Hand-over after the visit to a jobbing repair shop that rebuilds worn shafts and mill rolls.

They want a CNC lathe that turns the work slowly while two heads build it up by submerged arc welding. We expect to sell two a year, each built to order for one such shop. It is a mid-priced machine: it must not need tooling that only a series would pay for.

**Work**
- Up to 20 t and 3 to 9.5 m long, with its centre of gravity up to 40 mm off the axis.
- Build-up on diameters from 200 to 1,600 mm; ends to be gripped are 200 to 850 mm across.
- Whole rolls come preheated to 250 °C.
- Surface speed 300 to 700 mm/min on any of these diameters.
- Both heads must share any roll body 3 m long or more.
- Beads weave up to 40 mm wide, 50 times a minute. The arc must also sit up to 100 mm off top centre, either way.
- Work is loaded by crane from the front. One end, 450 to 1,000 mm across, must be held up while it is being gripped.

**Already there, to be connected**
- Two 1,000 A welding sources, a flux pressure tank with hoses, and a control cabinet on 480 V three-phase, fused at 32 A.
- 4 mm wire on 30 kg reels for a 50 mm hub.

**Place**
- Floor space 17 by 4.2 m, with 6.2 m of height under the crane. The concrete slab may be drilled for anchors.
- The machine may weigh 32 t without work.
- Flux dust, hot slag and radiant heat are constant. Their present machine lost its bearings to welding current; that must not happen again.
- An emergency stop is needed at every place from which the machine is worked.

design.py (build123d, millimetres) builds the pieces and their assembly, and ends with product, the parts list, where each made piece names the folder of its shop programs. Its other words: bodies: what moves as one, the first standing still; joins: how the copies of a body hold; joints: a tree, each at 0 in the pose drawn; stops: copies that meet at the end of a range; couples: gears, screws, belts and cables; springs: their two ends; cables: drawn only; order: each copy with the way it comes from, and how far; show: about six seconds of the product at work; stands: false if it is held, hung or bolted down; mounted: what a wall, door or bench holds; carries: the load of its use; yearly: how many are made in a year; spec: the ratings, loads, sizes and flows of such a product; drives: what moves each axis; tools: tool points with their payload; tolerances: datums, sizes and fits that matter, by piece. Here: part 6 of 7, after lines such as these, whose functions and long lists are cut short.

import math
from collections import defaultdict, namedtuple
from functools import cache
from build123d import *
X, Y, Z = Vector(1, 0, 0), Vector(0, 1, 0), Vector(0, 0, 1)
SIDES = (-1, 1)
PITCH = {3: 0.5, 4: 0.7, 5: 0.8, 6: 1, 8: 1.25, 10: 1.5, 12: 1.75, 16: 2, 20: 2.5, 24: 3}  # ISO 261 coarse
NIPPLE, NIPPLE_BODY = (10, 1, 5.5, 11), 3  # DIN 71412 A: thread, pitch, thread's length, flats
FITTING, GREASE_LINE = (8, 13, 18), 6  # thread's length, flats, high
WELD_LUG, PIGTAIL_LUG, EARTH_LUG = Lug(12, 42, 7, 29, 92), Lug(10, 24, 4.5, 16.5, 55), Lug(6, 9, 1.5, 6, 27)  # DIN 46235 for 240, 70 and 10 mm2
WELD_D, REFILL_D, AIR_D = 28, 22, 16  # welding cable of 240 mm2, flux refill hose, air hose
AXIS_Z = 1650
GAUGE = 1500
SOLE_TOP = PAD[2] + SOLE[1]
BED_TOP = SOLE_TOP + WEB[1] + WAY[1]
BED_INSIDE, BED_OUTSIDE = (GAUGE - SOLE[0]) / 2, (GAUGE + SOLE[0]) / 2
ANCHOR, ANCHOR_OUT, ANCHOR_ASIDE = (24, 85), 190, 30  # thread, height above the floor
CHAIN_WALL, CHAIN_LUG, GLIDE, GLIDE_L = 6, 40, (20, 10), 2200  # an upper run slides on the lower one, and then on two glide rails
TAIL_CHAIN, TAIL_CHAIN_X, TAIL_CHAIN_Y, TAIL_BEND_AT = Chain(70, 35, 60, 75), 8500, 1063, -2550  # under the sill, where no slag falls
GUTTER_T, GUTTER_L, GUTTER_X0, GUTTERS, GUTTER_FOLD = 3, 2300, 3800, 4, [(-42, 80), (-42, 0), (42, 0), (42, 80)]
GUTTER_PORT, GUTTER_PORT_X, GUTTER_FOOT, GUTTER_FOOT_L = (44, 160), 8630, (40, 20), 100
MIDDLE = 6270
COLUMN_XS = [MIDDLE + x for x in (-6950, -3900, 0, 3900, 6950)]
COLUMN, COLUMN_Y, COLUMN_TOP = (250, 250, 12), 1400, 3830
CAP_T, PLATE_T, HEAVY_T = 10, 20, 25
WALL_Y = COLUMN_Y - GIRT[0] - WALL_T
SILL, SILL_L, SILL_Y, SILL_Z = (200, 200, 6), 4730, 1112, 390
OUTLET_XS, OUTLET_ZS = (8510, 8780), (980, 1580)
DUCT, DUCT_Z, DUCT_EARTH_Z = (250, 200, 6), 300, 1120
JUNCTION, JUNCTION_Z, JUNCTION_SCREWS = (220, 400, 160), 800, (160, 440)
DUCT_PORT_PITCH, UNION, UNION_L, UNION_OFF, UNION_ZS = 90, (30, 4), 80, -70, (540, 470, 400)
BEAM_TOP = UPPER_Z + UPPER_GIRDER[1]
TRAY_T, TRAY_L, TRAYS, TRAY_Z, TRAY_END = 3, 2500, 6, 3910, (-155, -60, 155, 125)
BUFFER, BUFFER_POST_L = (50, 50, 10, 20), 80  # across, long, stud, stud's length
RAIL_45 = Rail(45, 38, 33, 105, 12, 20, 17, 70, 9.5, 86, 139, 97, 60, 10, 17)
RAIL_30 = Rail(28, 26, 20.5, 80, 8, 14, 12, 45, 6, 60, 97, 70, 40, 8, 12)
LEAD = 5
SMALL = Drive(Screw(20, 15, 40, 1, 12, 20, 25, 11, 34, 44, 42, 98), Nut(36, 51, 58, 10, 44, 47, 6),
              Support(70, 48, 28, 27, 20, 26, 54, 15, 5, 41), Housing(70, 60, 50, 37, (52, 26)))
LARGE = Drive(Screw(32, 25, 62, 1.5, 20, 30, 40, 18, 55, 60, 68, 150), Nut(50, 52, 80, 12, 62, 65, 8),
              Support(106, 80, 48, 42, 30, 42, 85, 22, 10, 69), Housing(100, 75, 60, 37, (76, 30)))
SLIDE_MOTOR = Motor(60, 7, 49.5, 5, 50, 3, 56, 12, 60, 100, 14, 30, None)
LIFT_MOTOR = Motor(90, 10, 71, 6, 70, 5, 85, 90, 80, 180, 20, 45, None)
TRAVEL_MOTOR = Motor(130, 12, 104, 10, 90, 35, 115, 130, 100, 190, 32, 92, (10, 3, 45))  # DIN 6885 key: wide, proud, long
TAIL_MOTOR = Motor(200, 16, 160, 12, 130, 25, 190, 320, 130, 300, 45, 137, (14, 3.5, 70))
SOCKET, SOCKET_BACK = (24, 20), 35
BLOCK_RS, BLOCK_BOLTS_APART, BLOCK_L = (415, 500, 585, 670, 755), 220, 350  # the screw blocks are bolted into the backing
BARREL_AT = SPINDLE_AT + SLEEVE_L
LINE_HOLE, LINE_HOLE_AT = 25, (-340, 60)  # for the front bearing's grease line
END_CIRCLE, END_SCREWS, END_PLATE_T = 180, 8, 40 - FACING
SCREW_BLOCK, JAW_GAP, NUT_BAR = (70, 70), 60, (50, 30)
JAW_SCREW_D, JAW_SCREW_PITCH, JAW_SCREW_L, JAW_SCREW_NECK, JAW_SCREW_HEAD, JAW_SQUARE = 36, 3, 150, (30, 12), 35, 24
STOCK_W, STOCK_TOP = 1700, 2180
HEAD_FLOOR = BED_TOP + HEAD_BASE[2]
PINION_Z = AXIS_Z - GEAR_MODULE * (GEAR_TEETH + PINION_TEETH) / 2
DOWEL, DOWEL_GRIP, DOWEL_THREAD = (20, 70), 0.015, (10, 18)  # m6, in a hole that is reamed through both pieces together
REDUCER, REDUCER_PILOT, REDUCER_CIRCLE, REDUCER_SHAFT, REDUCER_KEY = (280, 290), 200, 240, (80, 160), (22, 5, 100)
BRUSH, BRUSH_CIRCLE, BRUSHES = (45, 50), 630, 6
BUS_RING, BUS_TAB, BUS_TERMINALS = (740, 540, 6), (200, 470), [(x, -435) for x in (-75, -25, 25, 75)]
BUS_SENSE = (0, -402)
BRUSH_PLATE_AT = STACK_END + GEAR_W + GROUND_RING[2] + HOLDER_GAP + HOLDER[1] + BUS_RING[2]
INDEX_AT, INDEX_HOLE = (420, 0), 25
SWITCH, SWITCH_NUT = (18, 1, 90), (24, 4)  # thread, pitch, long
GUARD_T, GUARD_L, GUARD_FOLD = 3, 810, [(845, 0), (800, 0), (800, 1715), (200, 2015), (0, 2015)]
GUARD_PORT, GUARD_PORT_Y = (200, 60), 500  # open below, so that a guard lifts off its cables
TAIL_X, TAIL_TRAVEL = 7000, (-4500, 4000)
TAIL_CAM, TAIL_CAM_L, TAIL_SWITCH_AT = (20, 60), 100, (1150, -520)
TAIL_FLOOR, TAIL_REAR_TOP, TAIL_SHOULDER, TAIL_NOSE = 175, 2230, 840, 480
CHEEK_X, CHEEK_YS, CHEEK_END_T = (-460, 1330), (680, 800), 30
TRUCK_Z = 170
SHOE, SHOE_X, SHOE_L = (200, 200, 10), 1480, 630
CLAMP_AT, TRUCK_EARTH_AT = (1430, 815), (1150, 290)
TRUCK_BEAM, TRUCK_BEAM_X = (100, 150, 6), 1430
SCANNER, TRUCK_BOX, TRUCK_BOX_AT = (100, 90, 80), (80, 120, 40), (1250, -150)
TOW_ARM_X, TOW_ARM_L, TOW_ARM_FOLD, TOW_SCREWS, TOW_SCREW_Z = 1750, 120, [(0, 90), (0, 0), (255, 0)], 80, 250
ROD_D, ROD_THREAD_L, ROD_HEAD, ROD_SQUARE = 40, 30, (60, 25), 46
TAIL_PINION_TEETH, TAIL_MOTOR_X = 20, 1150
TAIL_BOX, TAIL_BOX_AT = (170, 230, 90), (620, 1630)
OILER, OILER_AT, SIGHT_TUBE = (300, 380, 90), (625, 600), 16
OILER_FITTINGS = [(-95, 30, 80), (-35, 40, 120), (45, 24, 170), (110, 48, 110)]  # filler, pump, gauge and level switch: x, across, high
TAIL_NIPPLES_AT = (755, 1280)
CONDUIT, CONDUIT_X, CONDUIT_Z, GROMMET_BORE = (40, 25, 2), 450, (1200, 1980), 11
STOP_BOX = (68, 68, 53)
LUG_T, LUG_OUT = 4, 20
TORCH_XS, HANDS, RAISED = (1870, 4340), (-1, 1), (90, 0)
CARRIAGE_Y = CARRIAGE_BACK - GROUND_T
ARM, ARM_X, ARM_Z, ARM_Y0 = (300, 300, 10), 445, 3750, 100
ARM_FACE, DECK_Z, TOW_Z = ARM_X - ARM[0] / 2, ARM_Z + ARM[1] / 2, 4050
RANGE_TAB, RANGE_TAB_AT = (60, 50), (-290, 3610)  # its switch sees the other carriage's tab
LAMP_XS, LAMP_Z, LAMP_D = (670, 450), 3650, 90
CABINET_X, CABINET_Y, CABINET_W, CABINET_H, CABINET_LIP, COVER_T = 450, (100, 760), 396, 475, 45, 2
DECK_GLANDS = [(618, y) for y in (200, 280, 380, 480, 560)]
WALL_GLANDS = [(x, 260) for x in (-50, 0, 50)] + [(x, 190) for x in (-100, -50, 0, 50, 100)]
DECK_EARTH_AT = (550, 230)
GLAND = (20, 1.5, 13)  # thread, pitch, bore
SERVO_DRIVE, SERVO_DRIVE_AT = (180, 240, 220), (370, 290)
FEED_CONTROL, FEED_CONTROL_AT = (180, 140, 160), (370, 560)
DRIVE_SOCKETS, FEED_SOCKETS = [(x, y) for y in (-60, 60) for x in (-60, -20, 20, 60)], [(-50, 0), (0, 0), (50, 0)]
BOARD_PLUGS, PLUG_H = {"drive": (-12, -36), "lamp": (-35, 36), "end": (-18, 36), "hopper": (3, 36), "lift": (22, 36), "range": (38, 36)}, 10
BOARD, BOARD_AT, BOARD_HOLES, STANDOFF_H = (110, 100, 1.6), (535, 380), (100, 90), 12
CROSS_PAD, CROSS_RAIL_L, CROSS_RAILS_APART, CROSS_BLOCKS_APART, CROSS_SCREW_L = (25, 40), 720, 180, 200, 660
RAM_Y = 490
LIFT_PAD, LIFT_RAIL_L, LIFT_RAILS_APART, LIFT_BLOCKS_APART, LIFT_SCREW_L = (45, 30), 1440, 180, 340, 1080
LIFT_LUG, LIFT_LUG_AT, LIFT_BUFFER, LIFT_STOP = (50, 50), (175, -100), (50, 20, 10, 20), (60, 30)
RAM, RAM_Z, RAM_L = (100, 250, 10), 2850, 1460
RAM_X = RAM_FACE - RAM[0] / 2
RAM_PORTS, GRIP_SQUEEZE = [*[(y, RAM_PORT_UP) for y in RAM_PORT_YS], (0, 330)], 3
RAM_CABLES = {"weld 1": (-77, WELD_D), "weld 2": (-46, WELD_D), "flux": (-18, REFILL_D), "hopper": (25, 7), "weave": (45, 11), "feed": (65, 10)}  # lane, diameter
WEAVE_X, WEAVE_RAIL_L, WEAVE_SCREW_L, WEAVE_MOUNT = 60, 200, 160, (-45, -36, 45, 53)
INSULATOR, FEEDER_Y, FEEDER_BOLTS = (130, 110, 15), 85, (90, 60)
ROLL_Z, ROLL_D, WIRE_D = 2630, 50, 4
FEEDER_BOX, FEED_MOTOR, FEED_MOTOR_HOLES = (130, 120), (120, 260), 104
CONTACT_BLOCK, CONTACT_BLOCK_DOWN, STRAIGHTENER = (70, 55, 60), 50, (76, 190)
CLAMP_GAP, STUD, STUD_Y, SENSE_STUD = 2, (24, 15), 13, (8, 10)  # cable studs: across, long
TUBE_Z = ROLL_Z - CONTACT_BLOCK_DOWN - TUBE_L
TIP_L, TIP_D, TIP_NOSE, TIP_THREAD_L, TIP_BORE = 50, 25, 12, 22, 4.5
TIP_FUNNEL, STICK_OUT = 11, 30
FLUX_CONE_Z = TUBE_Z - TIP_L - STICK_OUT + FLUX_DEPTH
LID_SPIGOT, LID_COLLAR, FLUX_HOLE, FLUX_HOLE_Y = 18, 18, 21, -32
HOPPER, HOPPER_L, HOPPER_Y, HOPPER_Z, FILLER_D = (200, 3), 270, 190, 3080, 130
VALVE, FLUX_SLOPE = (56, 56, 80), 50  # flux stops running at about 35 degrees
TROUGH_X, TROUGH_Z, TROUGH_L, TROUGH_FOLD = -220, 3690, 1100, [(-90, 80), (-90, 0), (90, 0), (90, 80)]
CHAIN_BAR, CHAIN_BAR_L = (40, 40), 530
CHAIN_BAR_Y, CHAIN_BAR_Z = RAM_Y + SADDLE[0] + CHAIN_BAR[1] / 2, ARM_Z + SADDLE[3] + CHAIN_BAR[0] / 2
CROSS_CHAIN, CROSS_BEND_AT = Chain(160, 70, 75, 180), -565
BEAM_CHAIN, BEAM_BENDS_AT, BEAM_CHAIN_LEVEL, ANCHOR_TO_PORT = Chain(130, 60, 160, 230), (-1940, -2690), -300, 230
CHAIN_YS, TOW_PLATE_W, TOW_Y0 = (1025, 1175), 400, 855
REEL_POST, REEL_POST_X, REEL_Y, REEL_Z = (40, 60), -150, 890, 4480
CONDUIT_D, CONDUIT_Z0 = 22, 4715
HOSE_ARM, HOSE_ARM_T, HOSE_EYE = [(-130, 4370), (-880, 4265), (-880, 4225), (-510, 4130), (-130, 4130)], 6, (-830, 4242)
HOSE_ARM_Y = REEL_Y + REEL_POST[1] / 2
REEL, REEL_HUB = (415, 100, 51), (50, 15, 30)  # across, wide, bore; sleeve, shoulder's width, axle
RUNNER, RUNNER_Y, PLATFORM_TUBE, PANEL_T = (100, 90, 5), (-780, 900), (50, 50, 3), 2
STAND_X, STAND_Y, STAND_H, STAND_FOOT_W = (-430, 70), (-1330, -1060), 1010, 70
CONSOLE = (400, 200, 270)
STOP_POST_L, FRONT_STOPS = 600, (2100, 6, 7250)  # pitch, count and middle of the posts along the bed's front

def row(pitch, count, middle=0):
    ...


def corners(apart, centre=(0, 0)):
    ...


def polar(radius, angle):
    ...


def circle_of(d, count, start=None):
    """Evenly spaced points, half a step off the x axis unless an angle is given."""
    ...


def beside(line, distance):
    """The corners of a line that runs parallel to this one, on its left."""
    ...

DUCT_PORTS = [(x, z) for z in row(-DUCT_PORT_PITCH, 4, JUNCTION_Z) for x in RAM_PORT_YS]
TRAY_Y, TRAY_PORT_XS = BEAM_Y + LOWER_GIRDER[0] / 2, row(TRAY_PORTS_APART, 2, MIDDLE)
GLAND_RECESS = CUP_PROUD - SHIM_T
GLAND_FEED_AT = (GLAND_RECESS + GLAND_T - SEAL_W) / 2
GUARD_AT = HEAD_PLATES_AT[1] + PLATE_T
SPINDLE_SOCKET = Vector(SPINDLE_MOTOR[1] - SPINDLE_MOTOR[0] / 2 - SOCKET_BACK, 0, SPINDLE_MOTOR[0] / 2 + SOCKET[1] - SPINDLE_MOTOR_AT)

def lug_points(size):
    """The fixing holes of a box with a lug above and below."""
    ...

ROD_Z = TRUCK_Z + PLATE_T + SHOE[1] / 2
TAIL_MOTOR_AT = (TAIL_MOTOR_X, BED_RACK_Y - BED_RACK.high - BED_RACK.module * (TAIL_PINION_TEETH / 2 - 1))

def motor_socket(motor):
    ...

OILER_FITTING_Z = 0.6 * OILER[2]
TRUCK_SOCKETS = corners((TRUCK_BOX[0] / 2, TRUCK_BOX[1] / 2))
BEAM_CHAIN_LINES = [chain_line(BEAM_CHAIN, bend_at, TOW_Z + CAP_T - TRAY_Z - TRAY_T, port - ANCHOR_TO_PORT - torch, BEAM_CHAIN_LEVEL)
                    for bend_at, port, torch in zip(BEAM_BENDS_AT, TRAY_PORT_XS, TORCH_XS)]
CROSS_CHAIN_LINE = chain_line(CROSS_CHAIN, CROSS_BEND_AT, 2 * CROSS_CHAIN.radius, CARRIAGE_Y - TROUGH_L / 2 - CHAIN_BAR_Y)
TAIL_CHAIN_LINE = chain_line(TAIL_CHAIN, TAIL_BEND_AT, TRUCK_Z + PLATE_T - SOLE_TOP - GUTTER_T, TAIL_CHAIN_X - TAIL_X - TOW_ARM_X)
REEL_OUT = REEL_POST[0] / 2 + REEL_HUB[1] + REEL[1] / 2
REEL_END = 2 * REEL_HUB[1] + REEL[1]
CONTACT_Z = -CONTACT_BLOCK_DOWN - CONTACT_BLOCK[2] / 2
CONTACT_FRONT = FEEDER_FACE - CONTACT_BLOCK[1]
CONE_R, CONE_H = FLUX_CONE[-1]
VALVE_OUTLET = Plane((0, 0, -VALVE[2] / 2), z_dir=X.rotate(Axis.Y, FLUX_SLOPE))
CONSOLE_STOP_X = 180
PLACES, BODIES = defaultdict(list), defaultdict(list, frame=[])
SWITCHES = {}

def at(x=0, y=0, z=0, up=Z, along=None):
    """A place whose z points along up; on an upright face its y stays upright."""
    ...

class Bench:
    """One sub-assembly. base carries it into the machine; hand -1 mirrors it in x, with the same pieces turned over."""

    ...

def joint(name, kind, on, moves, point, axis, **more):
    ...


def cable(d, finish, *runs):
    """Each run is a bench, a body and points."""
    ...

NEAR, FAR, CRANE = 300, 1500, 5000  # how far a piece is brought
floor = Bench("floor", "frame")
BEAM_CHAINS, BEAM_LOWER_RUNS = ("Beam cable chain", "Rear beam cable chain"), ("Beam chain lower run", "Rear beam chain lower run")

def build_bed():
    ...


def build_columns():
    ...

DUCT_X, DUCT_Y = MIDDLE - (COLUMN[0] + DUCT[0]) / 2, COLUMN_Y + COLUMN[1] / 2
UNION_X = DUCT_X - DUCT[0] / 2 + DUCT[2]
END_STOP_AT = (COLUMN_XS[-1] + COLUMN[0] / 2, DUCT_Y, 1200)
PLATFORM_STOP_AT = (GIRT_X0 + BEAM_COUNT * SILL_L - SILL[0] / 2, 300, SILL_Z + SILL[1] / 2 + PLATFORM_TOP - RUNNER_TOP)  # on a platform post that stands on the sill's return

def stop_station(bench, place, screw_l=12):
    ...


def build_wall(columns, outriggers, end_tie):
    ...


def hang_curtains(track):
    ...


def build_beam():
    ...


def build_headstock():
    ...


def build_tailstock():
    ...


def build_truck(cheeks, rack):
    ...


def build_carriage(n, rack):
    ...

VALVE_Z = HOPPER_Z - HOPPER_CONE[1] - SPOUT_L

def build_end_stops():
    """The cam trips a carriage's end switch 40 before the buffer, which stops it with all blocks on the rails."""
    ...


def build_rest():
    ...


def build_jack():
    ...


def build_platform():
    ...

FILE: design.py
def build_console():
    bench, tube = Bench("console", "frame"), PLATFORM_TUBE[0]
    (x0, x1), (y0, y1) = STAND_X, STAND_Y
    feet = {x: bench.put("Stand foot", at(x, (y0 + y1) / 2, 0), Z * NEAR) for x in STAND_X}
    legs = {(x, y): bench.put("Stand leg", at(x, y, CAP_T), Z * NEAR, weld=feet[x]) for x in STAND_X for y in STAND_Y}
    for z in (3 * tube, STAND_H - CONSOLE[2] - 2 * tube):
        for y in STAND_Y:
            bench.put("Stand rail", at(x0 + tube / 2, y, z, X), Z * FAR, weld=[legs[x0, y], legs[x1, y]])
        for x in STAND_X:
            bench.put("Stand side rail", at(x, y0 + tube / 2, z, Y), Z * FAR, weld=[legs[x, y0], legs[x, y1]])
    top = at((x0 + x1) / 2, (y0 + y1) / 2, STAND_H)
    bench.put("Stand top", top, Z * NEAR, weld=list(legs.values()))
    bench.put("Console", top * at(up=-Z), -Y * FAR)
    for lug in lug_points(CONSOLE):
        bench.screws("Cap screw", 6, 12, top * at(0, 0, -LUG_T, -Z), [lug])
    stop_station(bench, top * Pos(CONSOLE_STOP_X, 0, 8), 10)
    floor.fit(bench, -Y * FAR)


def build_stops():
    """Low posts along the bed's front, for rolls to pass over, and the platform's button, which stays when the platform is craned off."""
    for k, x in enumerate(row(*FRONT_STOPS), 1):
        bench, top = Bench(f"front stop {k}", "frame", Pos(x, sum(STAND_Y) / 2, 0)), at(0, 0, CAP_T + STOP_POST_L)
        post = bench.put("Stop post", at(0, 0, CAP_T), Z * NEAR, weld=bench.put("Stand foot", at()))
        bench.put("Stop bracket", top, Z * NEAR, weld=post)
        stop_station(bench, top * Pos(0, 0, CAP_T))
        floor.fit(bench, -Y * FAR)
    stop_station(floor, at(*PLATFORM_STOP_AT) * Pos(0, 0, CAP_T))


BED_TIES, TAIL_RACKS, OUTRIGGERS = build_bed()
TRACK_END = build_wall(build_columns(), OUTRIGGERS, BED_TIES[-1])
BEAM_RACKS = build_beam()
CARRIAGES = [build_carriage(n, BEAM_RACKS[n - 1]) for n in (1, 2)]
build_headstock()
floor.put("Work shaft", at(0, 0, AXIS_Z, X), X * NEAR, -Y * CRANE, body="work")
joint("work", "slide", "spindle", "work", [0, 0, AXIS_Z], X, range=[0, NEAR], comes_out=True, after={"tail travel": 2 * NEAR})  # by crane, with the jaws eased
build_truck(build_tailstock(), TAIL_RACKS[1])
build_end_stops()
hang_curtains(TRACK_END)
build_rest()
build_jack()
build_platform()
build_console()
build_stops()


# ---- Cables and hoses

RUBBER, AIR_HOSE, FLUX_HOSE, NYLON = "black rubber", "#6f9c84 rubber", "#3a3c40 rubber", "white plastic"
BEND = 3.2  # the least radius, in diameters
PORT_PLACES = (-7, 14)  # of the thick and the thin cable that share a port
BEAM_LANES = {"weld 1": (42, 0), "flux": (-16, 0), "weld 2": (-42, 0), "mains": (3, 10), "bus": (3, -10), "feed": (19, 12), "air": (19, -8)}  # across a chain, and toward the inside of its bend
CROSS_LANES = {"weld 1": -58, "flux": -30, "weld 2": -2, "lift": 20, "hopper": 33, "weave": 46, "feed": 60}
LIFT_LOOP_UP = 120  # the lift motor's socket stands above the ram, so its cable has the highest loop
GUARD_LANES = (30, 0, -30, -60, 74, 56, -82)
BED_LANE_Y, LANE_PITCH, LANE_Z = 1190, 30, 15


def on(piece, k, body, *points):
    """A run of points that are given in one copy's own coordinates."""
    return Bench(piece, body, PLACES[piece][k]), body, points


def backwards(run):
    return *run[:2], run[2][::-1]


def straight(a, b, step):
    """Points that keep a run straight from a to b."""
    parts = [step * 3 ** k / (b - a).length for k in range(5) if step * 3 ** k < 0.36 * (b - a).length]
    return [a + (b - a) * part for part in [*parts, *[1 - part for part in parts[::-1]]]]


def laid(d, *turns):
    """Straight legs from corner to corner, with round bends."""
    points = [Vector(*p) for p in turns]
    run = points[:1]
    for a, b, c in zip(points, points[1:], points[2:]):
        back, onward = (a - b).normalized(), (c - b).normalized()
        half = math.radians(back.get_angle(onward)) / 2
        reach = min(BEND * d / min(1, math.tan(half)), 0.98 * (run[-1] - b).length, (c - b).length * (0.98 if c is points[-1] else 0.5))
        run += [*straight(run[-1], b + back * reach, BEND * d), b + back * reach, b + (back + onward) * (reach / 2 / (1 + math.sin(half))), b + onward * reach]
    return [*run, *straight(run[-1], points[-1], BEND * d), points[-1]]

def through_chain(piece, k, fixed, moving, line, lane, inside=0):
    """From a chain's fixed end to its moving end."""
    ends = [Vector(x, lane, z) for x, z in beside(line, inside)[::-1]]
    points = [p for a, b in zip(ends, ends[1:]) for p in (a, *straight(a, b, 2 * CHAIN_LUG))][1:]
    half = len(straight(*ends[:2], 2 * CHAIN_LUG)) // 2
    return on(piece, k, fixed, *points[:half]), on(piece, k, moving, *points[half:])


def plug(piece, k, body, motor):
    return on(piece, k, body, motor_socket(motor) - X * 50, motor_socket(motor))


def switch_lead(name):
    return on(*SWITCHES[name], (0, 0, SWITCH[2] + 30), (0, 0, SWITCH[2]))


def earth_wire(k, body, reach, up):
    """From a lug to the earth terminal of the unit that it points at."""
    middle = (EARTH_LUG.barrel + EARTH_LUG.thick) / 2
    cable(EARTH_LUG.barrel, "#9ab52e plastic", on("Earth lug", k, body, (EARTH_LUG.long, 0, middle), (EARTH_LUG.long + 15, 0, middle + 1), (reach, 0, up)))


def out_of_duct(port, thin, to_z):
    """Corners from the connector box through a port, and up or down the duct."""
    across, z = DUCT_PORTS[port]
    x, y = DUCT_X + across + PORT_PLACES[thin], DUCT_Y + (5 if abs(z - JUNCTION_Z) > DUCT_PORT_PITCH else -35)
    return [(x, DUCT_Y + DUCT[1] / 2, z), (x, y, z), (x, y, to_z)]


def behind_bed(port, thin, lane, to_x):
    """Corners down the duct and along the floor: close together over the outriggers, and spread out between them to keep cool."""
    y, low, sense = BED_LANE_Y + LANE_PITCH * (lane % 4), LANE_Z + WELD_D * (lane // 4), SIDES[to_x > MIDDLE]
    turns = out_of_duct(port, thin, low + 110 + WELD_D * (port < 9))
    turns += [(turns[-1][0], y, turns[-1][2]), (MIDDLE + sense * 900, y, low)]
    for x in [x for x in COLUMN_XS[::sense] if 0 < (x - MIDDLE) / (to_x - MIDDLE) < 1]:
        spread = y + LANE_PITCH * (lane % 4)
        turns += [(x + sense * dx, across, low + up) for dx, across, up in ((-2100, spread, 0), (-750, spread, 0), (-320, y, SOLE_TOP), (320, y, SOLE_TOP), (540, y, 0))]
    return [*turns, (to_x, y, low)]


def into_guard(port, thin, lane, to_x):
    x, y, z = -GUARD_AT - GUARD_L - 280 + GUARD_LANES[lane], GUARD_PORT_Y + GUARD_LANES[lane], HEAD_FLOOR + PLATE_T
    return [*behind_bed(port, thin, lane, x), (x, y + 300, z), (x, y, z), (to_x, y, z)]


def wire_headstock():
    for lane, (y, z) in enumerate(BUS_TERMINALS[::-1]):
        x, end = -BRUSH_PLATE_AT - (WELD_LUG.barrel + WELD_LUG.thick) / 2, AXIS_Z + z - WELD_LUG.long
        cable(WELD_D, RUBBER, (floor, "frame", laid(WELD_D, *into_guard((6, 7, 8, 11)[lane], False, lane, x), (x, GUARD_PORT_Y + 2 * y, 500), (x, y, end - 150), (x, y, end))))
    x, end = -BRUSH_PLATE_AT - (EARTH_LUG.barrel + EARTH_LUG.thick) / 2, AXIS_Z + BUS_SENSE[1] - EARTH_LUG.long
    cable(EARTH_LUG.barrel, RUBBER, (floor, "frame", laid(EARTH_LUG.barrel, *into_guard(8, True, 6, x), (x, 0, end - 350), (x, 0, end))))
    socket = (PLACES["Spindle gear motor"][0] * Pos(SPINDLE_SOCKET)).position
    cable(16, "orange rubber", (floor, "frame", laid(16, *into_guard(9, False, 5, socket.X - 180), socket - X * 180, socket)))
    cable(6, RUBBER, (floor, "frame", laid(6, *into_guard(6, True, 4, -740), (-740, 520, PINION_Z + 120), (-620, 520, PINION_Z + 120), (-620, INDEX_AT[0], AXIS_Z - 50))), switch_lead("index"))
    for k in range(BRUSHES):  # pigtails
        middle = (PIGTAIL_LUG.barrel + PIGTAIL_LUG.thick) / 2
        cable(10, "copper", on("Brush holder", k, "frame", *[(x, 0, z) for x, z in ((BRUSH[0] / 2, 25), (42, 28), (65, 50))]), on("Pigtail lug", k, "frame", *[(PIGTAIL_LUG.long + x, 0, middle + up) for x, up in ((20, 3), (0, 0))]))


def wire_tailstock():
    truck, side, top = Bench("truck", "truck", Pos(TAIL_X, 0, 0)), Bench("tailstock", "tailstock", Pos(TAIL_X, 0, 0)), TRUCK_Z + PLATE_T
    earth_wire(3, "truck", TAIL_MOTOR_AT[1] - TAIL_MOTOR.flange / 2 - TRUCK_EARTH_AT[1], 8)

    def trailing(d, lane, *onward):
        """Behind the bed, up into the gutter, through the chain and over the truck's rear shoe."""
        aside = 8 - 16 * lane
        x, y, z = TOW_ARM_X + 110 + aside, TAIL_CHAIN_Y + aside, TAIL_CHAIN.high / 2
        rise = [(GUTTER_PORT_X + 250 - aside, y, LANE_Z), (GUTTER_PORT_X + 100, y, LANE_Z), *[(TAIL_CHAIN_X + dx, y, SOLE_TOP + GUTTER_T + z) for dx in (60, -CHAIN_LUG / 2)]]
        return ((floor, "frame", laid(d, *behind_bed(10, lane, lane, rise[0][0]), *rise)), *through_chain("Tail cable chain", 0, "frame", "truck", TAIL_CHAIN_LINE, aside),
                (truck, "truck", laid(d, (TOW_ARM_X - CHAIN_LUG / 2, y, top + z), (x, y, top + z), (x, 880, top + z), (x, 880, top + SHOE[1] + d), (x, 600, top + SHOE[1] + d), *onward)))

    def socket(number, high):
        x, y = TRUCK_BOX_AT[0] + TRUCK_SOCKETS[number][0], TRUCK_BOX_AT[1] + TRUCK_SOCKETS[number][1]
        return (x, y, high), (x, y, top + TRUCK_BOX[2] + SOCKET[1] / 2)

    motor = (PLACES["Tail gear motor"][0] * Pos(motor_socket(TAIL_MOTOR))).position - X * TAIL_X
    cable(14, "orange rubber", *trailing(14, 0, (TRUCK_BEAM_X, 120, 370), (TAIL_MOTOR_X, 120, 370), motor - Y * 150, motor))
    cable(10, RUBBER, *trailing(10, 1, (TRUCK_BEAM_X, 200, 350), *socket(3, 330)))
    cable(7, RUBBER, (truck, "truck", laid(7, *socket(0, 300)[::-1], (*TAIL_SWITCH_AT, 300), (*TAIL_SWITCH_AT, 260))), switch_lead("tail"))
    x, z = TRUCK_BEAM_X + (TRUCK_BEAM[0] + SCANNER[2]) / 2, top + TRUCK_BEAM[1] / 2
    cable(7, RUBBER, (truck, "truck", laid(7, (x, -SCANNER[0] / 2, z), (x, -SCANNER[0], z), (x, -SCANNER[0], 350), *socket(2, 350))))
    length, high, middle = CONDUIT_Z[1] - CONDUIT_Z[0], TAIL_BOX[1] / 2, TAIL_BOX[2] / 2
    cable(10, RUBBER, (truck, "truck", socket(1, 330)[::-1]), (side, "tailstock", [(1130, -260, 620), (930, -560, 900), (890, -850, 1000), (760, -890, 1040), (520, -840, 1070)]),
          on("Tail conduit", 0, "tailstock", (0, 0, -50), (0, 0, 10), (0, 0, length / 2), (0, 0, length - 10), (0, 0, length + 20), (60, -15, length + 80)),
          on("Jog station", 0, "tailstock", (-40, high + 200, middle), (-40, high, middle)))
    cable(7, RUBBER, on("Jog station", 0, "tailstock", (70, -high, middle), (110, -high - 60, middle)), on("Stop station", 1, "tailstock", *STOP_ENTRY))
    pump_x, _, pump_h = OILER_FITTINGS[1]
    cable(7, RUBBER, on("Jog station", 0, "tailstock", (-60, -high, middle), (-65, -high - 200, 20)), on("Way oiler", 0, "tailstock", *[(pump_x, OILER[1] / 2 + pump_h + up, OILER_FITTING_Z) for up in (60, 0)]))
    pump, out = OILER_AT[1] - OILER[1] / 2, -CHEEK_YS[1] - PLATE_T - 12
    cable(6, "copper", (side, "tailstock", [(740, out, pump), (740, out, BED_TOP + 4)]))  # oil lines to the two ways
    cable(6, "copper", (side, "tailstock", [(510, out, pump), (510, out, 210), *[(510, y, BED_TOP + 8) for y in (out + 5, -760, -600, 600)], (510, GAUGE / 2, BED_TOP + 4)]))


def lay_grease_lines():
    """From the nipples to the bearings' glands and to the pinion."""
    head_front, head_rear, *nipples, greaser, tail_front, tail_rear, low, high = PLACES["Tube fitting"]
    y, z = LINE_HOLE_AT[0], AXIS_Z + LINE_HOLE_AT[1]

    def line(body, start, end, *turns):
        first, last = ([(place * Pos(0, 0, FITTING[2] + out)).position for out in (0, 40)] for place in (start, end))
        cable(GREASE_LINE, NYLON, (floor, body, laid(GREASE_LINE, *first, *turns, *last[::-1])))

    feed = BARREL_AT + GLAND_RECESS - GLAND_FEED_AT - CAP_T
    line("frame", head_front, nipples[2], (-feed, y, z), (-750, y, z), (-750, y - 60, 600))
    line("frame", head_rear, nipples[1], (-750, y, 600))
    line("frame", greaser, nipples[0], (-840, y + 60, 600))
    line("tailstock", tail_front, high, (TAIL_X + feed, y, z), (TAIL_X + TAIL_NIPPLES_AT[0], y, z))
    line("tailstock", tail_rear, low)


STOP_ENTRY = [(STOP_BOX[0] / 2 + out, 0, STOP_BOX[2] / 2) for out in (50, 0)]


def wire_frame():
    earth_wire(0, "frame", DUCT_EARTH_Z - JUNCTION_Z - JUNCTION[1] / 2, 40)
    y = sum(STAND_Y) / 2
    cable(10, RUBBER, (floor, "frame", laid(10, *behind_bed(11, True, 7, -1620), (-1620, 1000, 6), (-1500, y, 6), (-560, y, 6), (-560, y, 740))),
          on("Console", 0, "frame", (-CONSOLE[0] / 2 - 90, 0, CONSOLE[2] / 2), (-CONSOLE[0] / 2, 0, CONSOLE[2] / 2)))
    cable(7, RUBBER, on("Console", 0, "frame", (CONSOLE[0] / 2, 0, 70), (CONSOLE[0] / 2 + 80, 0, 65), (CONSOLE[0] / 2 + 125, 0, 10)), on("Stop station", 2, "frame", *STOP_ENTRY))
    aside, lane, high = STOP_BOX[0], -BED_OUTSIDE - 10, 2 * CAP_T + STOP_POST_L + STOP_BOX[2] / 2
    out, middle = (sum(STAND_X) + CONSOLE[0]) / 2, STAND_H - CONSOLE[2] / 2
    leaving = [(out, y, middle), (out + 2 * aside, y, middle)]  # clear of the stand's foot
    for x in row(*FRONT_STOPS):  # from the console to the first post and on to the next, along the front sole's edge
        out = leaving[-1][0]
        cable(7, RUBBER, (floor, "frame", laid(7, *leaving, (out, y, 6), (out, lane, 6), (x - aside, lane, 6), (x - aside, y, 6), (x - aside, y, high), (x - aside / 2, y, high))))
        leaving = [(x + aside / 2, y, high), (x + aside, y, high)]
    (x, across, top), out, low = PLATFORM_STOP_AT, END_STOP_AT[0] + CAP_T + STOP_BOX[2] / 2, SILL_Z + SILL[1] / 2 + 5
    high = top + CAP_T + STOP_BOX[2] / 2
    cable(7, RUBBER, (floor, "frame", laid(7, (out, DUCT_Y - aside / 2, END_STOP_AT[2]), (out, DUCT_Y - aside, END_STOP_AT[2]), (out, DUCT_Y - aside, low), (out, across, low),
                                           (out, across, high), (x + aside / 2, across, high))))  # from the last column's button, over the sill to the platform's
    x = END_STOP_AT[0] + STOP_BOX[2] / 2
    cable(7, RUBBER, (floor, "frame", laid(7, *behind_bed(7, True, 2, COLUMN_XS[-1] - 700), (x - 450, 1250, 100), (x - 15, 1250, 100), (x - 15, DUCT_Y + 130, 100), (x, DUCT_Y + 130, 1120))),
          on("Stop station", 0, "frame", *STOP_ENTRY))
    for x in OUTLET_XS:  # hoses for preheating gas and for the slag chipper's air
        cable(20, "#2c5a3c rubber", (floor, "frame", [(x, WALL_Y, OUTLET_ZS[0]), (x, WALL_Y - 100, OUTLET_ZS[0]), (x, WALL_Y - 210, 880), (x - 10, WALL_Y - 300, 630)]))
    y = STOCK_W / 2 - PLATE_T
    cable(AIR_D, AIR_HOSE, (floor, "frame", [(-280, y, 1250), (-270, y + 70, 1235), (-140, 910, 1060), (120, 700, 780), (180, 630, 350), (360, 600, 150), (500, 620, 310), (330, 690, 800),
                                             (-120, 930, 1150), (-290, y + 70, 1300), (-310, y, 1320)]))  # the blow gun's hose, hung on the pedestal


def wire_head(n, bench, ram):
    k, body, saddle, lifted, head = n - 1, bench.body, f"saddle {n}", ram.body, f"head {n}"
    deck, over = DECK_Z + CAP_T, TOW_Z + CAP_T + BEAM_CHAIN.high / 2

    def from_union(number):
        y, z = DUCT_Y + UNION_OFF, UNION_ZS[number]
        return [(UNION_X, y, z), (UNION_X + 75 + 35 * number, y, z)]

    def along_beam(d, name, start, onward):
        """Up the duct, under the tray to its port, and through the beam chain. onward gives the corners on the carriage from the lane's y and z."""
        (lane, up), port = BEAM_LANES[name], TRAY_PORT_XS[k]
        (x, from_y, _), y, low = start[-1], CHAIN_YS[k] + lane, BEAM_TOP + 70 + up
        turn, top = port + 270 - 1.2 * lane, COLUMN_TOP + 110 + (from_y - DUCT_Y + 70 if n == 1 else MIDDLE - COLUMN[0] / 2 - x)
        arch = [(turn, 1290, top), (turn, 1290, low)] if n == 1 else [(turn, from_y, top), (turn, from_y, low)]
        rise = [(turn, y, low), (port + 90, y, low), *[(port - back, y, TRAY_Z + TRAY_T + BEAM_CHAIN.high / 2 + up) for back in (120, ANCHOR_TO_PORT + CHAIN_LUG / 2)]]
        return ((floor, "frame", laid(d, *start, (x, from_y, top), *arch, *rise)), *through_chain(BEAM_CHAINS[k], 0, "frame", body, BEAM_CHAIN_LINES[k], lane, up),
                (bench, body, laid(d, (-bench.hand * CHAIN_LUG / 2, y, over - up), *onward(y, over - up))))

    def from_port(number, thin):
        return out_of_duct((5 - number, number)[k], thin, 0)[:2]

    def into_trough(name, y, z):
        x, low = TROUGH_X + CROSS_LANES[name], TROUGH_Z + CROSS_CHAIN.high / 2
        return [(x, y, z), (x, 740, z), (x, 740, low), (x, CARRIAGE_Y - TROUGH_L / 2 - CHAIN_LUG / 2, low)]

    def to_trough(name):
        """On the right-hand carriage the thick cables turn back over their chain."""
        return lambda y, z: into_trough(name, y, z) if n == 1 else [(100, y, z), (100, y, z + 190), *into_trough(name, y, z + 190)]

    def over_ram(name, y, higher=0):
        """Through the cross chain, and up into the loop that gives the lift its slack."""
        x, z, d = TROUGH_X + CROSS_LANES[name], CHAIN_BAR_Z + (CHAIN_BAR[0] + CROSS_CHAIN.high) / 2, RAM_CABLES.get(name, (0, 11))[1]
        return (*through_chain("Cross cable chain", k, body, saddle, CROSS_CHAIN_LINE, -bench.hand * CROSS_LANES[name]),
                (bench, saddle, laid(d, (x, CHAIN_BAR_Y - CHAIN_LUG / 2, z), (x, y, z), (x, y, z + 120))),
                (ram, lifted, [(across, y, high + higher - RAISED[k] / 2) for across, high in ((-350, 4400), (-350, 4620), (-170, 4740))]))

    def down_ram(name, port, aside=0):
        """Over the loop, down the ram and out of a port."""
        (lane, d), (out, up) = RAM_CABLES[name], RAM_PORTS[port]
        y, out, z, top = RAM_Y + lane, RAM_Y + out + aside, RAM_Z + up, RAM_Z + RAM_L
        hanging = laid(d, (RAM_X, y, top + 140), (RAM_X, y, top - 200), (RAM_X + 24, y, z + 260), (RAM_X + 24, out, z), (RAM_X - 75, out, z))
        return *over_ram(name, y), (ram, lifted, [(15, y, 4640 - RAISED[k] / 2), *hanging])

    def socket(size, spot, point):
        return [(spot[0] + point[0], spot[1] + point[1], deck + size[2] + SOCKET[1] / 2 + up) for up in (0, 75 - point[1] / 3)]

    def board(name):
        return [(BOARD_AT[0] + BOARD_PLUGS[name][0], BOARD_AT[1] + bench.hand * BOARD_PLUGS[name][1], deck + STANDOFF_H + BOARD[2] + PLUG_H + up) for up in (0, 110)]

    def inside(d, *turns):
        return bench, body, laid(d, *turns)

    def gland_at(number):
        return CABINET_X + WALL_GLANDS[number][0], deck + WALL_GLANDS[number][1]

    def to_gland(d, start, number):
        x, z = gland_at(number)
        return inside(d, *start, (x, 600, max(z, start[-1][2]) + CAP_T), (x, 670, z), (x, 720, z))

    def behind_ram(d, start, number, *onward):
        """Out of a rear gland, and along the carriage plate's top."""
        (x, z), high = gland_at(number), TOW_Z - 10 + 13 * number
        return to_gland(d, start, number), inside(d, (x, CABINET_Y[1] - PLATE_T, z), (x, CARRIAGE_Y - 65, z), (x - 20, CARRIAGE_Y - 10, high), (230, CARRIAGE_Y - 10, high), *onward)

    def to_cross_chain(d, start, number, name):
        z = TOW_Z - 10 + 13 * number
        return behind_ram(d, start, number, (-20, CARRIAGE_Y - 20, z), *into_trough(name, 815, z))

    def through_deck(d, start, number):
        return inside(d, *start, (*DECK_GLANDS[number], start[-1][2]), (*DECK_GLANDS[number], deck - 70))

    def to_nose(x):
        if x < ARM_X + ARM[0] / 2:
            return bench, body, [(640, 210, 3790), (600, 200, ARM_Z), (560, 200, ARM_Z), (x + 10, 190, LAMP_Z + 20), (x, 130, LAMP_Z), (x, ARM_Y0, LAMP_Z)]
        return bench, body, [(x - 10, 200, LAMP_Z + 50), (x, 130, LAMP_Z), (x, ARM_Y0, LAMP_Z)]

    drive, feed = [socket(SERVO_DRIVE, SERVO_DRIVE_AT, p) for p in DRIVE_SOCKETS], [socket(FEED_CONTROL, FEED_CONTROL_AT, p) for p in FEED_SOCKETS]
    earth_wire(n, body, DECK_EARTH_AT[0] - SERVO_DRIVE_AT[0] - SERVO_DRIVE[0] / 2, 25)
    for number, (name, d, finish, end) in enumerate((("mains", 12, "orange rubber", drive[5]), ("bus", 10, "green rubber", drive[6]), ("feed", 10, RUBBER, feed[2]))):
        (x, high), up = gland_at(number), 60 + 20 * (1, 0, 2)[number]

        def to_cabinet(y, z):
            return [*([(-up, y, z), (-up, y, over + up + 40), (x, 930, high)] if n == 1 else [(x, y, z), (x, 950, high)]), (x, CABINET_Y[1] - PLATE_T, high)]

        cable(d, finish, *along_beam(d, name, from_port(number, True), to_cabinet), backwards(to_gland(d, end, number)))
    stud, stud_z = CONTACT_BLOCK[0] / 2 + STUD[1], ROLL_Z + CONTACT_Z
    ends = ([(-130, 370, 2950), (-220, 170, 2740), (-190, 40, stud_z + 30), (-110, STUD_Y, stud_z), (-stud, STUD_Y, stud_z)],
            [(-170, 430, 2970), (-270, 100, 2700), (-150, -150, 2420), (110, -150, 2410), (180, -40, stud_z - 40), (110, STUD_Y, stud_z), (stud, STUD_Y, stud_z)])
    for number, (name, end) in enumerate(zip(("weld 1", "weld 2"), ends)):
        cable(WELD_D, RUBBER, *along_beam(WELD_D, name, from_port(2 * number, False), to_trough(name)), *down_ram(name, number), (ram, head, end))
    x, y, z, cap = RAM_X - 150, RAM_Y + PORT_PLACES[0], RAM_Z + RAM_PORTS[3][1], HOPPER_Z + HOPPER_L + HOPPER[1]
    cable(REFILL_D, FLUX_HOSE, *along_beam(REFILL_D, "flux", from_union(n), to_trough("flux")), *down_ram("flux", 3, PORT_PLACES[0]),
          (ram, lifted, laid(REFILL_D, (RAM_X - 75, y, z), (x, y, z), (x, HOPPER_Y, z), (x, HOPPER_Y, cap + 100), (RAM_X, HOPPER_Y, cap + 100), (RAM_X, HOPPER_Y, cap))[1:]))
    if n == 1:  # the blow gun's hose hangs from its arm, looped up at the end
        x, z = HOSE_EYE
        cable(AIR_D, AIR_HOSE, *along_beam(AIR_D, "air", from_union(0), lambda y, low: [(-130, y, low), (-300, y, z), (x, y, z), (x, HOSE_ARM_Y - PLATE_T, z)]),
              (bench, body, [(x + 15, 845, z - 45), (-740, 845, 4100), (-620, 845, 3900), (-580, 880, 3320), (-650, 940, 1250), (-490, 940, 330), (-720, 940, 120), (-990, 940, 290), (-668, 940, 1250)]))
    cable(11, RUBBER, *to_cross_chain(11, drive[7], 3, "lift"), *over_ram("lift", RAM_Y + 5, LIFT_LOOP_UP), plug("Lift gear motor", k, lifted, LIFT_MOTOR))
    cable(11, RUBBER, *to_cross_chain(11, drive[0], 4, "weave"), *down_ram("weave", 2, -8), (ram, lifted, [(-150, 540, 3020)]), plug("Slide motor", 2 * k + 1, lifted, SLIDE_MOTOR))
    motor_end = FEEDER_Y + FEEDER_BOX[1] / 2 + FEED_MOTOR[1] + SOCKET[1]
    cable(10, RUBBER, *to_cross_chain(10, feed[0], 5, "feed"), *down_ram("feed", 2, 8), (ram, head, [(-140, 660, 2900), (-110, 660, 2680), (0, motor_end + 90, ROLL_Z), (0, motor_end, ROLL_Z)]))
    y, low = CONTACT_FRONT - SENSE_STUD[1], stud_z - 70
    cable(5, RUBBER, (ram, head, laid(5, (0, y, stud_z), (0, y - 25, stud_z), (-40, y - 25, low), (-40, FEEDER_Y, low), (0, motor_end - CAP_T, stud_z - 20), (0, motor_end - CAP_T, ROLL_Z - SOCKET[0] / 2))))
    coil = RAM_X - VALVE[0] / 2, HOPPER_Y, VALVE_Z - PLATE_T
    cable(7, RUBBER, *to_cross_chain(7, board("hopper"), 6, "hopper"), *down_ram("hopper", 3, PORT_PLACES[1]), (ram, lifted, [(-50, 495, 3130), (-55, 330, 3060), (-40, HOPPER_Y + 15, VALVE_Z), coil]))
    cable(7, RUBBER, (ram, lifted, [(RAM_X, HOPPER_Y - VALVE[1] / 2, coil[2]), (RAM_X, 60, VALVE_Z + 10), (RAM_X, -30, HOPPER_Z)]), switch_lead(f"level {n}"))
    y, z = CARRIAGE_Y - RANGE_TAB[0] / 2, RANGE_TAB_AT[1]
    cable(7, RUBBER, *behind_ram(7, board("range"), 7, (215, CARRIAGE_Y - 10, z), (-150, CARRIAGE_Y - 10, z), (-185, y, z)), switch_lead(f"range {n}"))
    cable(12, RUBBER, through_deck(12, drive[2], 2), (bench, body, [(625, 500, 3500), (560, 560, 3310)]), plug("Travel gear motor", k, body, TRAVEL_MOTOR))
    cable(11, RUBBER, through_deck(11, drive[3], 1), to_nose(LAMP_XS[1 - k]), (bench, body, [*[(LAMP_XS[1 - k], y, LAMP_Z) for y in (60, 25)], (LAMP_XS[1 - k] - 25, -25, LAMP_Z + 55)]),
          plug("Slide motor", 2 * k, body, SLIDE_MOTOR))
    cable(7, RUBBER, through_deck(7, board("lamp"), 0), to_nose(LAMP_XS[k]))
    cable(7, RUBBER, through_deck(7, board("end"), 4), (bench, body, [(670, 720, 3610)]), switch_lead(f"end {n}"))
    cable(7, RUBBER, through_deck(7, board("lift"), 3), (bench, body, [(645, 450, 3500), (560, 420, 3310), (380, 450, 3240), (285, 580, 3300)]), (bench, saddle, [(300, 625, 3500)]), switch_lead(f"lift {n}"))
    cable(8, RUBBER, inside(8, *drive[1], (*board("drive")[0][:2], drive[1][-1][2]), board("drive")[0]))
    cable(10, RUBBER, inside(10, *drive[4], *feed[1][::-1]))

    reel_x, inlet = REEL_POST_X + REEL_OUT, ROLL_Z + ROLL_D + STRAIGHTENER[1]
    arch = [(reel_x, 520, 4860), (-40, 100, 4900), (-10, -240, 4500), (0, -220, 3900)] if n == 1 else [(reel_x, 470, 4600), (-40, 0, 4350), (0, -190, 3800)]
    cable(CONDUIT_D, ("#a9aaa0 plastic", "black plastic")[k], (bench, body, [(reel_x, REEL_Y - 10, CONDUIT_Z0), (reel_x, REEL_Y - 100, CONDUIT_Z0), *arch]), (ram, head, [(0, -10, inlet + 250), (0, 0, inlet)]))
    cable(WIRE_D, "copper", (bench, body, [*[(reel_x, REEL_Y + y, REEL_Z + z) for y, z in (polar(0.46 * REEL[0], 10), polar(0.5 * REEL[0], 55))], (reel_x, REEL_Y - 10, CONDUIT_Z0)]))
    cable(WIRE_D, "copper", (ram, head, [(0, 0, inlet), (0, 0, ROLL_Z), (0, 0, TUBE_Z - TIP_L - STICK_OUT)]))
    outlet = [Vector(RAM_X, HOPPER_Y, VALVE_Z) + VALVE_OUTLET.from_local_coords((0, 0, VALVE[2] + out)) for out in (-3 * CAP_T, CAP_T)]
    cable(FLUX_HOLE, "#d9d6d0 rubber", (ram, lifted, outlet),  # silicone flux hose
          (ram, head, [(150, 180, 2700), (135, 115, 2540), (70, -25, 2320), (10, -42, 2190), (0, FLUX_HOLE_Y, 2110), (0, FLUX_HOLE_Y, FLUX_CONE_Z + CONE_H - LID_SPIGOT)]))


for number, benches in enumerate(CARRIAGES, 1):
    wire_head(number, *benches)
wire_headstock()
wire_tailstock()
wire_frame()
lay_grease_lines()

# ---- Materials, finishes and bought units

GREEN, DARK_GREEN, DARK, BLACK, GREY = "#33b56e paint", "#1c5c40 paint", "#33353d paint", "#15161a paint", "#6a6c70 paint"
S235, S355, C45, CRMO, SHEET = "mild steel S235", "structural steel S355", "steel C45", "alloy steel 42CrMo4", "steel DC01"


def made(material, finish, names, **more):
    return {name: {"folder": name.lower().replace(" ", "_"), "material": material, "finish": finish, **more} for name in names.split(", ")}


def bought(name, material, *parts):
    """Each part is a piece's name, its finish, its grams and, if it has any, its threads."""
    return {piece: {"bought": name, "material": material, "finish": finish, "grams": grams, **({"threads": threads[0]} if threads else {})} for piece, finish, grams, *threads in parts}


def thread(male, d, z0, z1, points=((0, 0),), pitch=None):
    return [{"male": male, "d": d, "pitch": pitch or PITCH[d], "from": [*p, z0], "to": [*p, z1]} for p in points]


def threads_in(d, points, face, depth):
    return [{"male": False, "d": d, "pitch": PITCH[d], "from": face.from_local_coords((*p, 0)), "to": face.from_local_coords((*p, -depth))} for p in points]


def screw_threads(drive, length):
    return thread(True, drive.screw.d, 0, length, pitch=LEAD) + thread(True, drive.screw.journal, -drive.screw.journal_l, 1 - drive.support.fixed_l, pitch=drive.screw.fine)


def nut_thread(drive):
    return thread(False, drive.screw.d, -drive.nut.flange_t, drive.nut.long - drive.nut.flange_t, pitch=LEAD)


def block_threads(rail):
    return thread(False, rail.thread, rail.top, rail.top - rail.deep, corners(rail.holes))


REEL_BRAKE = "insulating reel hub 50 mm with friction brake, 1.5 N m, 1000 V"  # the live reel touches nothing but its plastic sleeve, shoulder and nut
PIECES = {
    **made(S235, DARK, "Floor pad, Front sole, Left rear sole, Middle rear sole, Right rear sole, Bed web, Bed tie, Bed brace, Outrigger, Outrigger pad, Knee, Stop plate, Buffer post, Switch cam, Beam end, Beam spacer, "
           "Rack cover, Tail stop block, Tail cam, Chain gutter, Port gutter, Gutter foot, Lift lug, Lift stop, Lift cam, "
           "Ram, Ram top, Ram foot, Weave motor mount, Chain trough, Chain bar, Saddle, Reel post, Conduit bracket, Jack sill, Stair sill, Jack column, Jack flange, Stand top, Stand rail, Stand side rail"),
    **made(S355, "steel", "Bed way, Head way, Lower seat, Upper seat, Short upper seat, Cross pad, Lift pad, Weave pad, Cross screw pad, Lift screw pad, Weave screw pad, "
           "Spindle flange, Spindle nose, Bearing spacer, Bearing gland, Spindle cap, Drive plate, Dowel keeper, Pin washer"),
    **made(S355, DARK, "Lower girder"),
    **made(S355, DARK_GREEN, "Upper girder"),
    **made(S355, GREEN, "Bearing barrel, Bearing seat, Truck deck"),
    **made(S235, DARK_GREEN, "Knee plate, Beam plate, Wall hood, Sill, Sill return, Sill cap, Sill post, Shelf, Shelf bracket, Shelf strap, Shelf tab, Tail bulkhead, "
           "Hopper shell, Hopper top, Hopper spout, Hopper bracket"),
    **made(S235, GREEN, "Column foot, Column, Column cap, Column gusset, Girt, Wall panel, Outlet panel, Apron, Wall outlet, Track arm, Cable duct, Stop bracket, Tray arm, Cable tray, "
           "Left port tray, Right port tray, Tray divider, Tray end, Hose union, Pedestal rib, Grease block, Gear greaser, "
           "Head base, Pedestal plate, Pedestal side, Pedestal top, Guard ledge, Gear wall, Gear wall web, Head foot, Head gusset, Gusset rib, Reducer bracket, Adjuster block, Brush pillar, "
           "Tail front plate, Tail rear plate, Tail near side, Tail far side, Tail roof, Tail cheek, Tail near cheek, Long cap strip, Short cap strip, "
           "Tail drum, Drum back, Tail conduit, Conduit clip, Gib lug, Pin keeper, Truck beam, Truck shoe, Tow shoe, Tow arm, Shoe plate, "
           "Carriage plate, Carriage arm, Arm gusset, Arm nose, Cabinet deck, Cabinet front, Cabinet back, Cabinet rail, Cabinet roof, Range tab, Hose arm, Short tow plate, Long tow plate, "
           "Rest shoe, Rest shoe cap, Rest key, Rest riser, Rest pad, Rest beam, Rest end, Rest post, Rest gusset, Rest head, Handwheel hub, Handwheel spoke, Handwheel rim, "
           "Platform runner, Platform key, Platform tie, Platform step, Platform post, Platform rail, Platform side rail, Platform panel, Platform side panel, Platform deck, "
           "Stair stringer, Stair tread, Stand foot, Stand leg, Stop post"),
    **made(S235, GREY, "Bed tray, Jack base, Curtain track"),
    **made(S235, "steel", "Stop sleeve, Limiter sleeve, Glide rail"),
    **made(SHEET, "steel", "Gland shim"),
    **made(SHEET, "#3f6b58 paint", "Cabinet cover"),
    **made(SHEET, "#a59a84 paint", "Hopper cone"),
    **made(SHEET, BLACK, "Drive guard, Guard end, Guard hatch"),
    **made(S355, "#4a403d steel", "Faceplate half, Faceplate backing, Faceplate rim, Faceplate rib, Faceplate shroud"),  # bare, like the jaws: the welding current returns through them
    **made(C45, "#4a403d steel", "Jaw"),
    **made(C45, "blackened steel", "Nut bar, Gib, Small nut housing, Large nut housing"),
    **made(C45, "blackened steel", "Screw block", threads=[{"male": False, "d": JAW_SCREW_D, "pitch": JAW_SCREW_PITCH, "from": [-SCREW_BLOCK[0] / 2, 0, BLOCK_L / 2], "to": [SCREW_BLOCK[0] / 2, 0, BLOCK_L / 2]}]),
    **made(C45, "steel", "Bed rack, Beam rack, Seal sleeve, Tail wheel"),
    **made(CRMO, "steel", "Head spindle, Tail spindle, Bull gear, Spindle pinion, Travel pinion, Tail pinion"),
    **made(CRMO, GREEN, "Wheel pin"),
    **made(CRMO, "steel", "Jaw screw", threads=thread(True, JAW_SCREW_D, 0, JAW_SCREW_L, pitch=JAW_SCREW_PITCH)),
    **made(CRMO, "steel", "Spring rod", threads=thread(True, 24, -ROD_THREAD_L, 0)),
    **made(S235, GREEN, "Cheek end", threads=thread(False, 24, 0, CHEEK_END_T, [(0, ROD_Z - TAIL_FLOOR)])),
    **made("copper", "copper", "Ground ring, Bus ring"),
    **made("copper", "copper", "Contact tube", threads=thread(False, 16, 0, TIP_THREAD_L + 4)),
    **made("copper", "copper", "Contact tip", threads=thread(True, 16, 0, TIP_THREAD_L)),
    **made("brass C360", "brass", "Brush holder, Cone lid"),
    **made("phosphor bronze", "bronze", "Wheel bush, Truck skid, Gib liner, Way scraper"),
    **made("aluminium 6061-T6", "aluminium", "Head plate, Flux cone"),
    **made("phenolic laminate", "#6b4226 plastic", "Brush plate, Head insulator, Insulating bush"),
    **made("spring steel", "steel", "Brush spring"),
    **made("FR4", "green", "Head board"),
    **bought("profile rail and carriage 45, standard, 77.6 kN", "bearing steel", ("Beam rail", "blackened steel", 36100), ("Short beam rail", "blackened steel", 18050),
             ("Beam block", "ground steel", 2730, block_threads(RAIL_45))),
    **bought("profile rail and carriage 30, standard, 38.7 kN", "bearing steel", ("Cross rail", "ground steel", 3220), ("Lift rail", "ground steel", 6350), ("Weave rail", "ground steel", 890),
             ("Slide block", "ground steel", 880, block_threads(RAIL_30))),
    **bought("rail cover strip, stainless steel 0.3", "stainless steel", ("Beam rail tape", "blackened steel", 850), ("Cross rail tape", "bright steel", 30), ("Lift rail tape", "bright steel", 68)),
    **bought("ball screw and nut 20 x 5, 15.2 kN", "bearing steel", ("Cross ball screw", "bright steel", 1600, screw_threads(SMALL, CROSS_SCREW_L)),
             ("Weave ball screw", "bright steel", 470, screw_threads(SMALL, WEAVE_SCREW_L)), ("Small ball nut", "grey steel", 310, nut_thread(SMALL))),

    **bought("ball screw and nut 32 x 5, 18.8 kN", "bearing steel", ("Lift ball screw", "bright steel", 6500, screw_threads(LARGE, LIFT_SCREW_L)), ("Large ball nut", "grey steel", 620, nut_thread(LARGE))),
    **bought("support bearing unit BK15", "steel", ("Small fixed support", "blackened steel", 520), ("Small fixed rings", "ground steel", 55)),
    **bought("support bearing unit BF15", "steel", ("Small floating support", "blackened steel", 380), ("Small floating rings", "ground steel", 40)),
    **bought("support bearing unit BK25", "steel", ("Large fixed support", "blackened steel", 2100), ("Large fixed rings", "ground steel", 200)),
    **bought("support bearing unit BF25", "steel", ("Large floating support", "blackened steel", 1450), ("Large floating rings", "ground steel", 140)),
    **bought("precision lock nut M15 x 1", "steel", ("Small lock nut", "blackened steel", 30, thread(False, SMALL.screw.journal, 0, SMALL.screw.lock_l, pitch=SMALL.screw.fine))),
    **bought("precision lock nut M25 x 1.5", "steel", ("Large lock nut", "blackened steel", 125, thread(False, LARGE.screw.journal, 0, LARGE.screw.lock_l, pitch=LARGE.screw.fine))),
    **bought("clamp coupling 12 to 14, 12 N m", "aluminium", ("Small coupling", "aluminium", 85)),
    **bought("clamp coupling 20 to 20, 60 N m", "aluminium", ("Large coupling", "aluminium", 310)),
    **bought("AC servo motor 400 V 400 W, 1.27 N m, 3000 rpm, absolute encoder", "aluminium", ("Slide motor", BLACK, 1350), ("Slide motor output", "steel", 55)),
    **bought("AC servo gear motor 400 V 750 W with brake and absolute encoder, planetary gearbox 5:1, 11 N m", "steel", ("Lift gear motor", BLACK, 6600), ("Lift motor output", "steel", 160)),
    **bought("AC servo gear motor 400 V 1000 W with absolute encoder, planetary gearbox 70:1, 200 N m", "steel", ("Travel gear motor", BLACK, 12500), ("Travel motor output", "steel", 1000)),
    **bought("AC servo gear motor 400 V 1500 W with brake and absolute encoder, planetary gearbox 400:1, 1300 N m", "steel", ("Tail gear motor", "#4d5a52 paint", 58000), ("Tail motor output", "steel", 3000)),
    **bought("AC servo gear motor 400 V 5500 W with brake and absolute encoder, bevel planetary gearbox 250:1, 3500 N m", "cast iron",
             ("Spindle gear motor", GREY, 135000, thread(False, 16, 0, -30, circle_of(REDUCER_CIRCLE, END_SCREWS))), ("Spindle motor output", "steel", 12000)),
    **bought("taper roller bearing 32052 X, 260 x 400 x 87, 1080 kN", "bearing steel", ("Bearing cup", "ground steel", 11500), ("Bearing cone", "ground steel", 26500)),
    **bought("shaft seal 290 x 330 x 18, FKM", "rubber FKM", ("Shaft seal", "black rubber", 400)),
    **bought("epoxy chocking resin, poured, 130 MPa", "epoxy resin", ("Barrel chock", "#c8642c plastic", 2900)),
    **bought("wedge anchor M24 x 285", "steel", ("Floor anchor", "zinc steel", 300, thread(True, ANCHOR[0], 0, ANCHOR[1]))),
    **bought("copper-graphite earthing brush 45 x 50 with pigtail, 400 A", "graphite", ("Ground brush", "#5a4038 paint", 400)),
    **bought("inductive proximity switch M18 x 1, 24 V, range 8 mm", "brass", ("Proximity switch", "nickel", 70, thread(True, SWITCH[0], 0, SWITCH[2], pitch=SWITCH[1]))),
    **bought("ultrasonic distance switch M18 x 1, 24 V, range 120 to 1000 mm", "brass", ("Range switch", "nickel", 70, thread(True, SWITCH[0], 0, SWITCH[2], pitch=SWITCH[1]))),
    **bought("capacitive level switch M18 x 1, 24 V, for bulk solids to 180 C", "stainless steel", ("Level switch", "nickel", 90, thread(True, SWITCH[0], 0, SWITCH[2], pitch=SWITCH[1]))),
    **bought("safety laser scanner sensor 24 V 5 W, field 3 m", "aluminium", ("Truck scanner", "yellow paint", 800)),
    **bought("sensor junction box 24 V with four sockets", "aluminium", ("Truck box", GREY, 400)),
    **bought("thin lock nut M18 x 1", "brass", ("Switch nut", "nickel", 8, thread(False, SWITCH[0], 0, SWITCH_NUT[1], pitch=SWITCH[1]))),
    **bought("stack of 26 disc springs DIN 2093 B, 80 x 41 x 3, 138 free, 10500 N", "spring steel", ("Disc spring stack", "blackened steel", 2270)),
    **bought("ribbed tube plug 200 x 200", "HDPE", ("Shoe plug", "#33b56e plastic", 300)),
    **bought("rubber plug for tube 60 x 4", "rubber EPDM", ("Track plug", "black rubber", 45)),
    **bought("rubber grommet for tube 40 x 25, cable 10", "rubber EPDM", ("Conduit grommet", "black rubber", 14)),
    **bought("rubber plug for tube 50 x 50 x 3", "rubber EPDM", ("Post plug", "green rubber", 42)),
    **bought("rubber grommet for hole 50", "rubber EPDM", ("Ram grommet", "black rubber", 11)),
    **bought("rubber edge grommet, 815 long", "rubber EPDM", ("Tray grommet", "black rubber", 35)),
    **bought("rubber edge grommet, 305 long", "rubber EPDM", ("Guard grommet", "black rubber", 13)),
    **bought("rubber edge grommet, 380 long", "rubber EPDM", ("Gutter grommet", "black rubber", 17)),
    **bought("hopper cap 130 with hose inlet and vent filter", "rubber EPDM", ("Hopper cap", "black rubber", 480)),
    **bought("foam sealing strip 30 x 3, self-adhesive", "foam", ("Cabinet gasket", "black rubber", 25)),
    **bought("split cable entry grommet with strain relief, six cables", "rubber EPDM", ("Ram cable grip", "black rubber", 380)),
    **bought("grease nipple M10x1, DIN 71412 A, straight", "steel", ("Grease nipple", "zinc steel", 7, thread(True, NIPPLE[0], 0, -NIPPLE[2], pitch=NIPPLE[1]))),
    **bought("push-in fitting M10x1 for grease line 6", "brass", ("Tube fitting", "nickel", 18, thread(True, NIPPLE[0], 0, -FITTING[0], pitch=NIPPLE[1]))),
    **bought("grease relief fitting M10x1, 0.3 bar", "brass", ("Relief valve", "brass", 10, thread(True, NIPPLE[0], 0, -FITTING[0], pitch=NIPPLE[1]))),
    **bought("cable lug terminal DIN 46235, 240 mm2, M12", "copper", ("Welding lug", "copper", 300)),
    **bought("cable lug terminal DIN 46235, 70 mm2, M10", "copper", ("Pigtail lug", "copper", 60)),
    **bought("cable lug terminal DIN 46235, 10 mm2, M6", "copper", ("Sense lug", "copper", 4)),
    **bought("earth cable lug terminal DIN 46235, 10 mm2, M6", "copper", ("Earth lug", "copper", 4)),
    **bought(f"hardened dowel pin ISO 8735, {DOWEL[0]} m6 x {DOWEL[1]}", "bearing steel", ("Dowel", "ground steel", 170)),
    **bought("rubber buffer 50 x 50, stud M10", "rubber", ("Buffer", "black rubber", 160, thread(True, BUFFER[2], 0, -BUFFER[3]))),
    **bought("rubber buffer 50 x 20, stud M10", "rubber", ("Lift buffer", "black rubber", 85, thread(True, LIFT_BUFFER[2], 0, -LIFT_BUFFER[3]))),
    **bought("push-button station 24 V, key switch and two hold-to-run buttons", "steel", ("Jog station", "#b9c4b8 paint", 2200)),
    **bought("way oil pump with 8 litre tank", "steel", ("Way oiler", "#2a8a58 paint", 9000)),
    **bought("emergency stop switch 24 V, 2 NC, in a box with fixing lugs", "ABS", ("Stop station", "yellow plastic", 125), ("Stop button", "red plastic", 14)),
    **bought("CNC operator console 24 V with touch screen", "steel", ("Console", DARK, 11000)),
    **bought("connector box with sockets, 480 V 32 A, 42 V 10 A and 2000 A welding current", "steel", ("Connector box", GREY, 14000)),
    **bought("four-axis servo drive 480 V 12 A with safe torque off, brake output and 24 V 3 A supply", "aluminium", ("Servo drive", GREY, 8500)),
    **bought("wire feed controller 42 V 6 A with arc voltage input", "steel", ("Feed controller", "#8c1c24 paint", 4200)),
    **bought("male-female hexagon standoff M3 x 12 + 6", "brass", ("Standoff", "brass", 2.5, thread(True, 3, 0, -6) + thread(False, 3, STANDOFF_H, STANDOFF_H - 7))),
    **bought("brass cable gland M20 x 1.5, cable 7 to 13 mm", "brass", ("Cable gland", "nickel", 35, thread(True, GLAND[0], 0, -9, pitch=GLAND[1]))),
    **bought("LED signal lamp 90 mm, 24 V 3 W, red, stem M20 x 1.5", "PC", ("Arc lamp", "#e8402e plastic", 180, thread(True, GLAND[0], 0, -CAP_T, pitch=GLAND[1]))),
    **bought("cable chain 130 x 60, radius 230, 8.3 m", "PA6-GF30", ("Beam cable chain", "black plastic", 6000), ("Beam chain lower run", "black plastic", 12800)),
    **bought("cable chain 130 x 60, radius 230, 8.3 m, rear", "PA6-GF30", ("Rear beam cable chain", "black plastic", 7700), ("Rear beam chain lower run", "black plastic", 11100)),
    **bought("steel cable chain 70 x 35, radius 75, 5.1 m", "steel", ("Tail cable chain", "blackened steel", 8400), ("Tail chain lower run", "blackened steel", 6900)),
    **bought("cable chain 160 x 70, radius 180", "PA6-GF30", ("Cross cable chain", "black plastic", 3100), ("Cross chain lower run", "black plastic", 2100)),
    **bought(REEL_BRAKE, "steel", ("Reel axle", "steel", 850, thread(True, 20, 0, -30))),
    **bought(REEL_BRAKE, "PA6-GF30", ("Reel hub", "black plastic", 350, thread(True, REEL_HUB[0], REEL_END - 2 * REEL_HUB[1], REEL_END, pitch=3))),
    **bought("reel hub nut M50 x 3", "PA6", ("Reel nut", "black plastic", 70, thread(False, REEL_HUB[0], 0, REEL_HUB[1], pitch=3))),
    **bought("reel of 4 mm welding wire, 30 kg", "steel", ("Wire reel", "#4b3a36 plastic", 31000)),
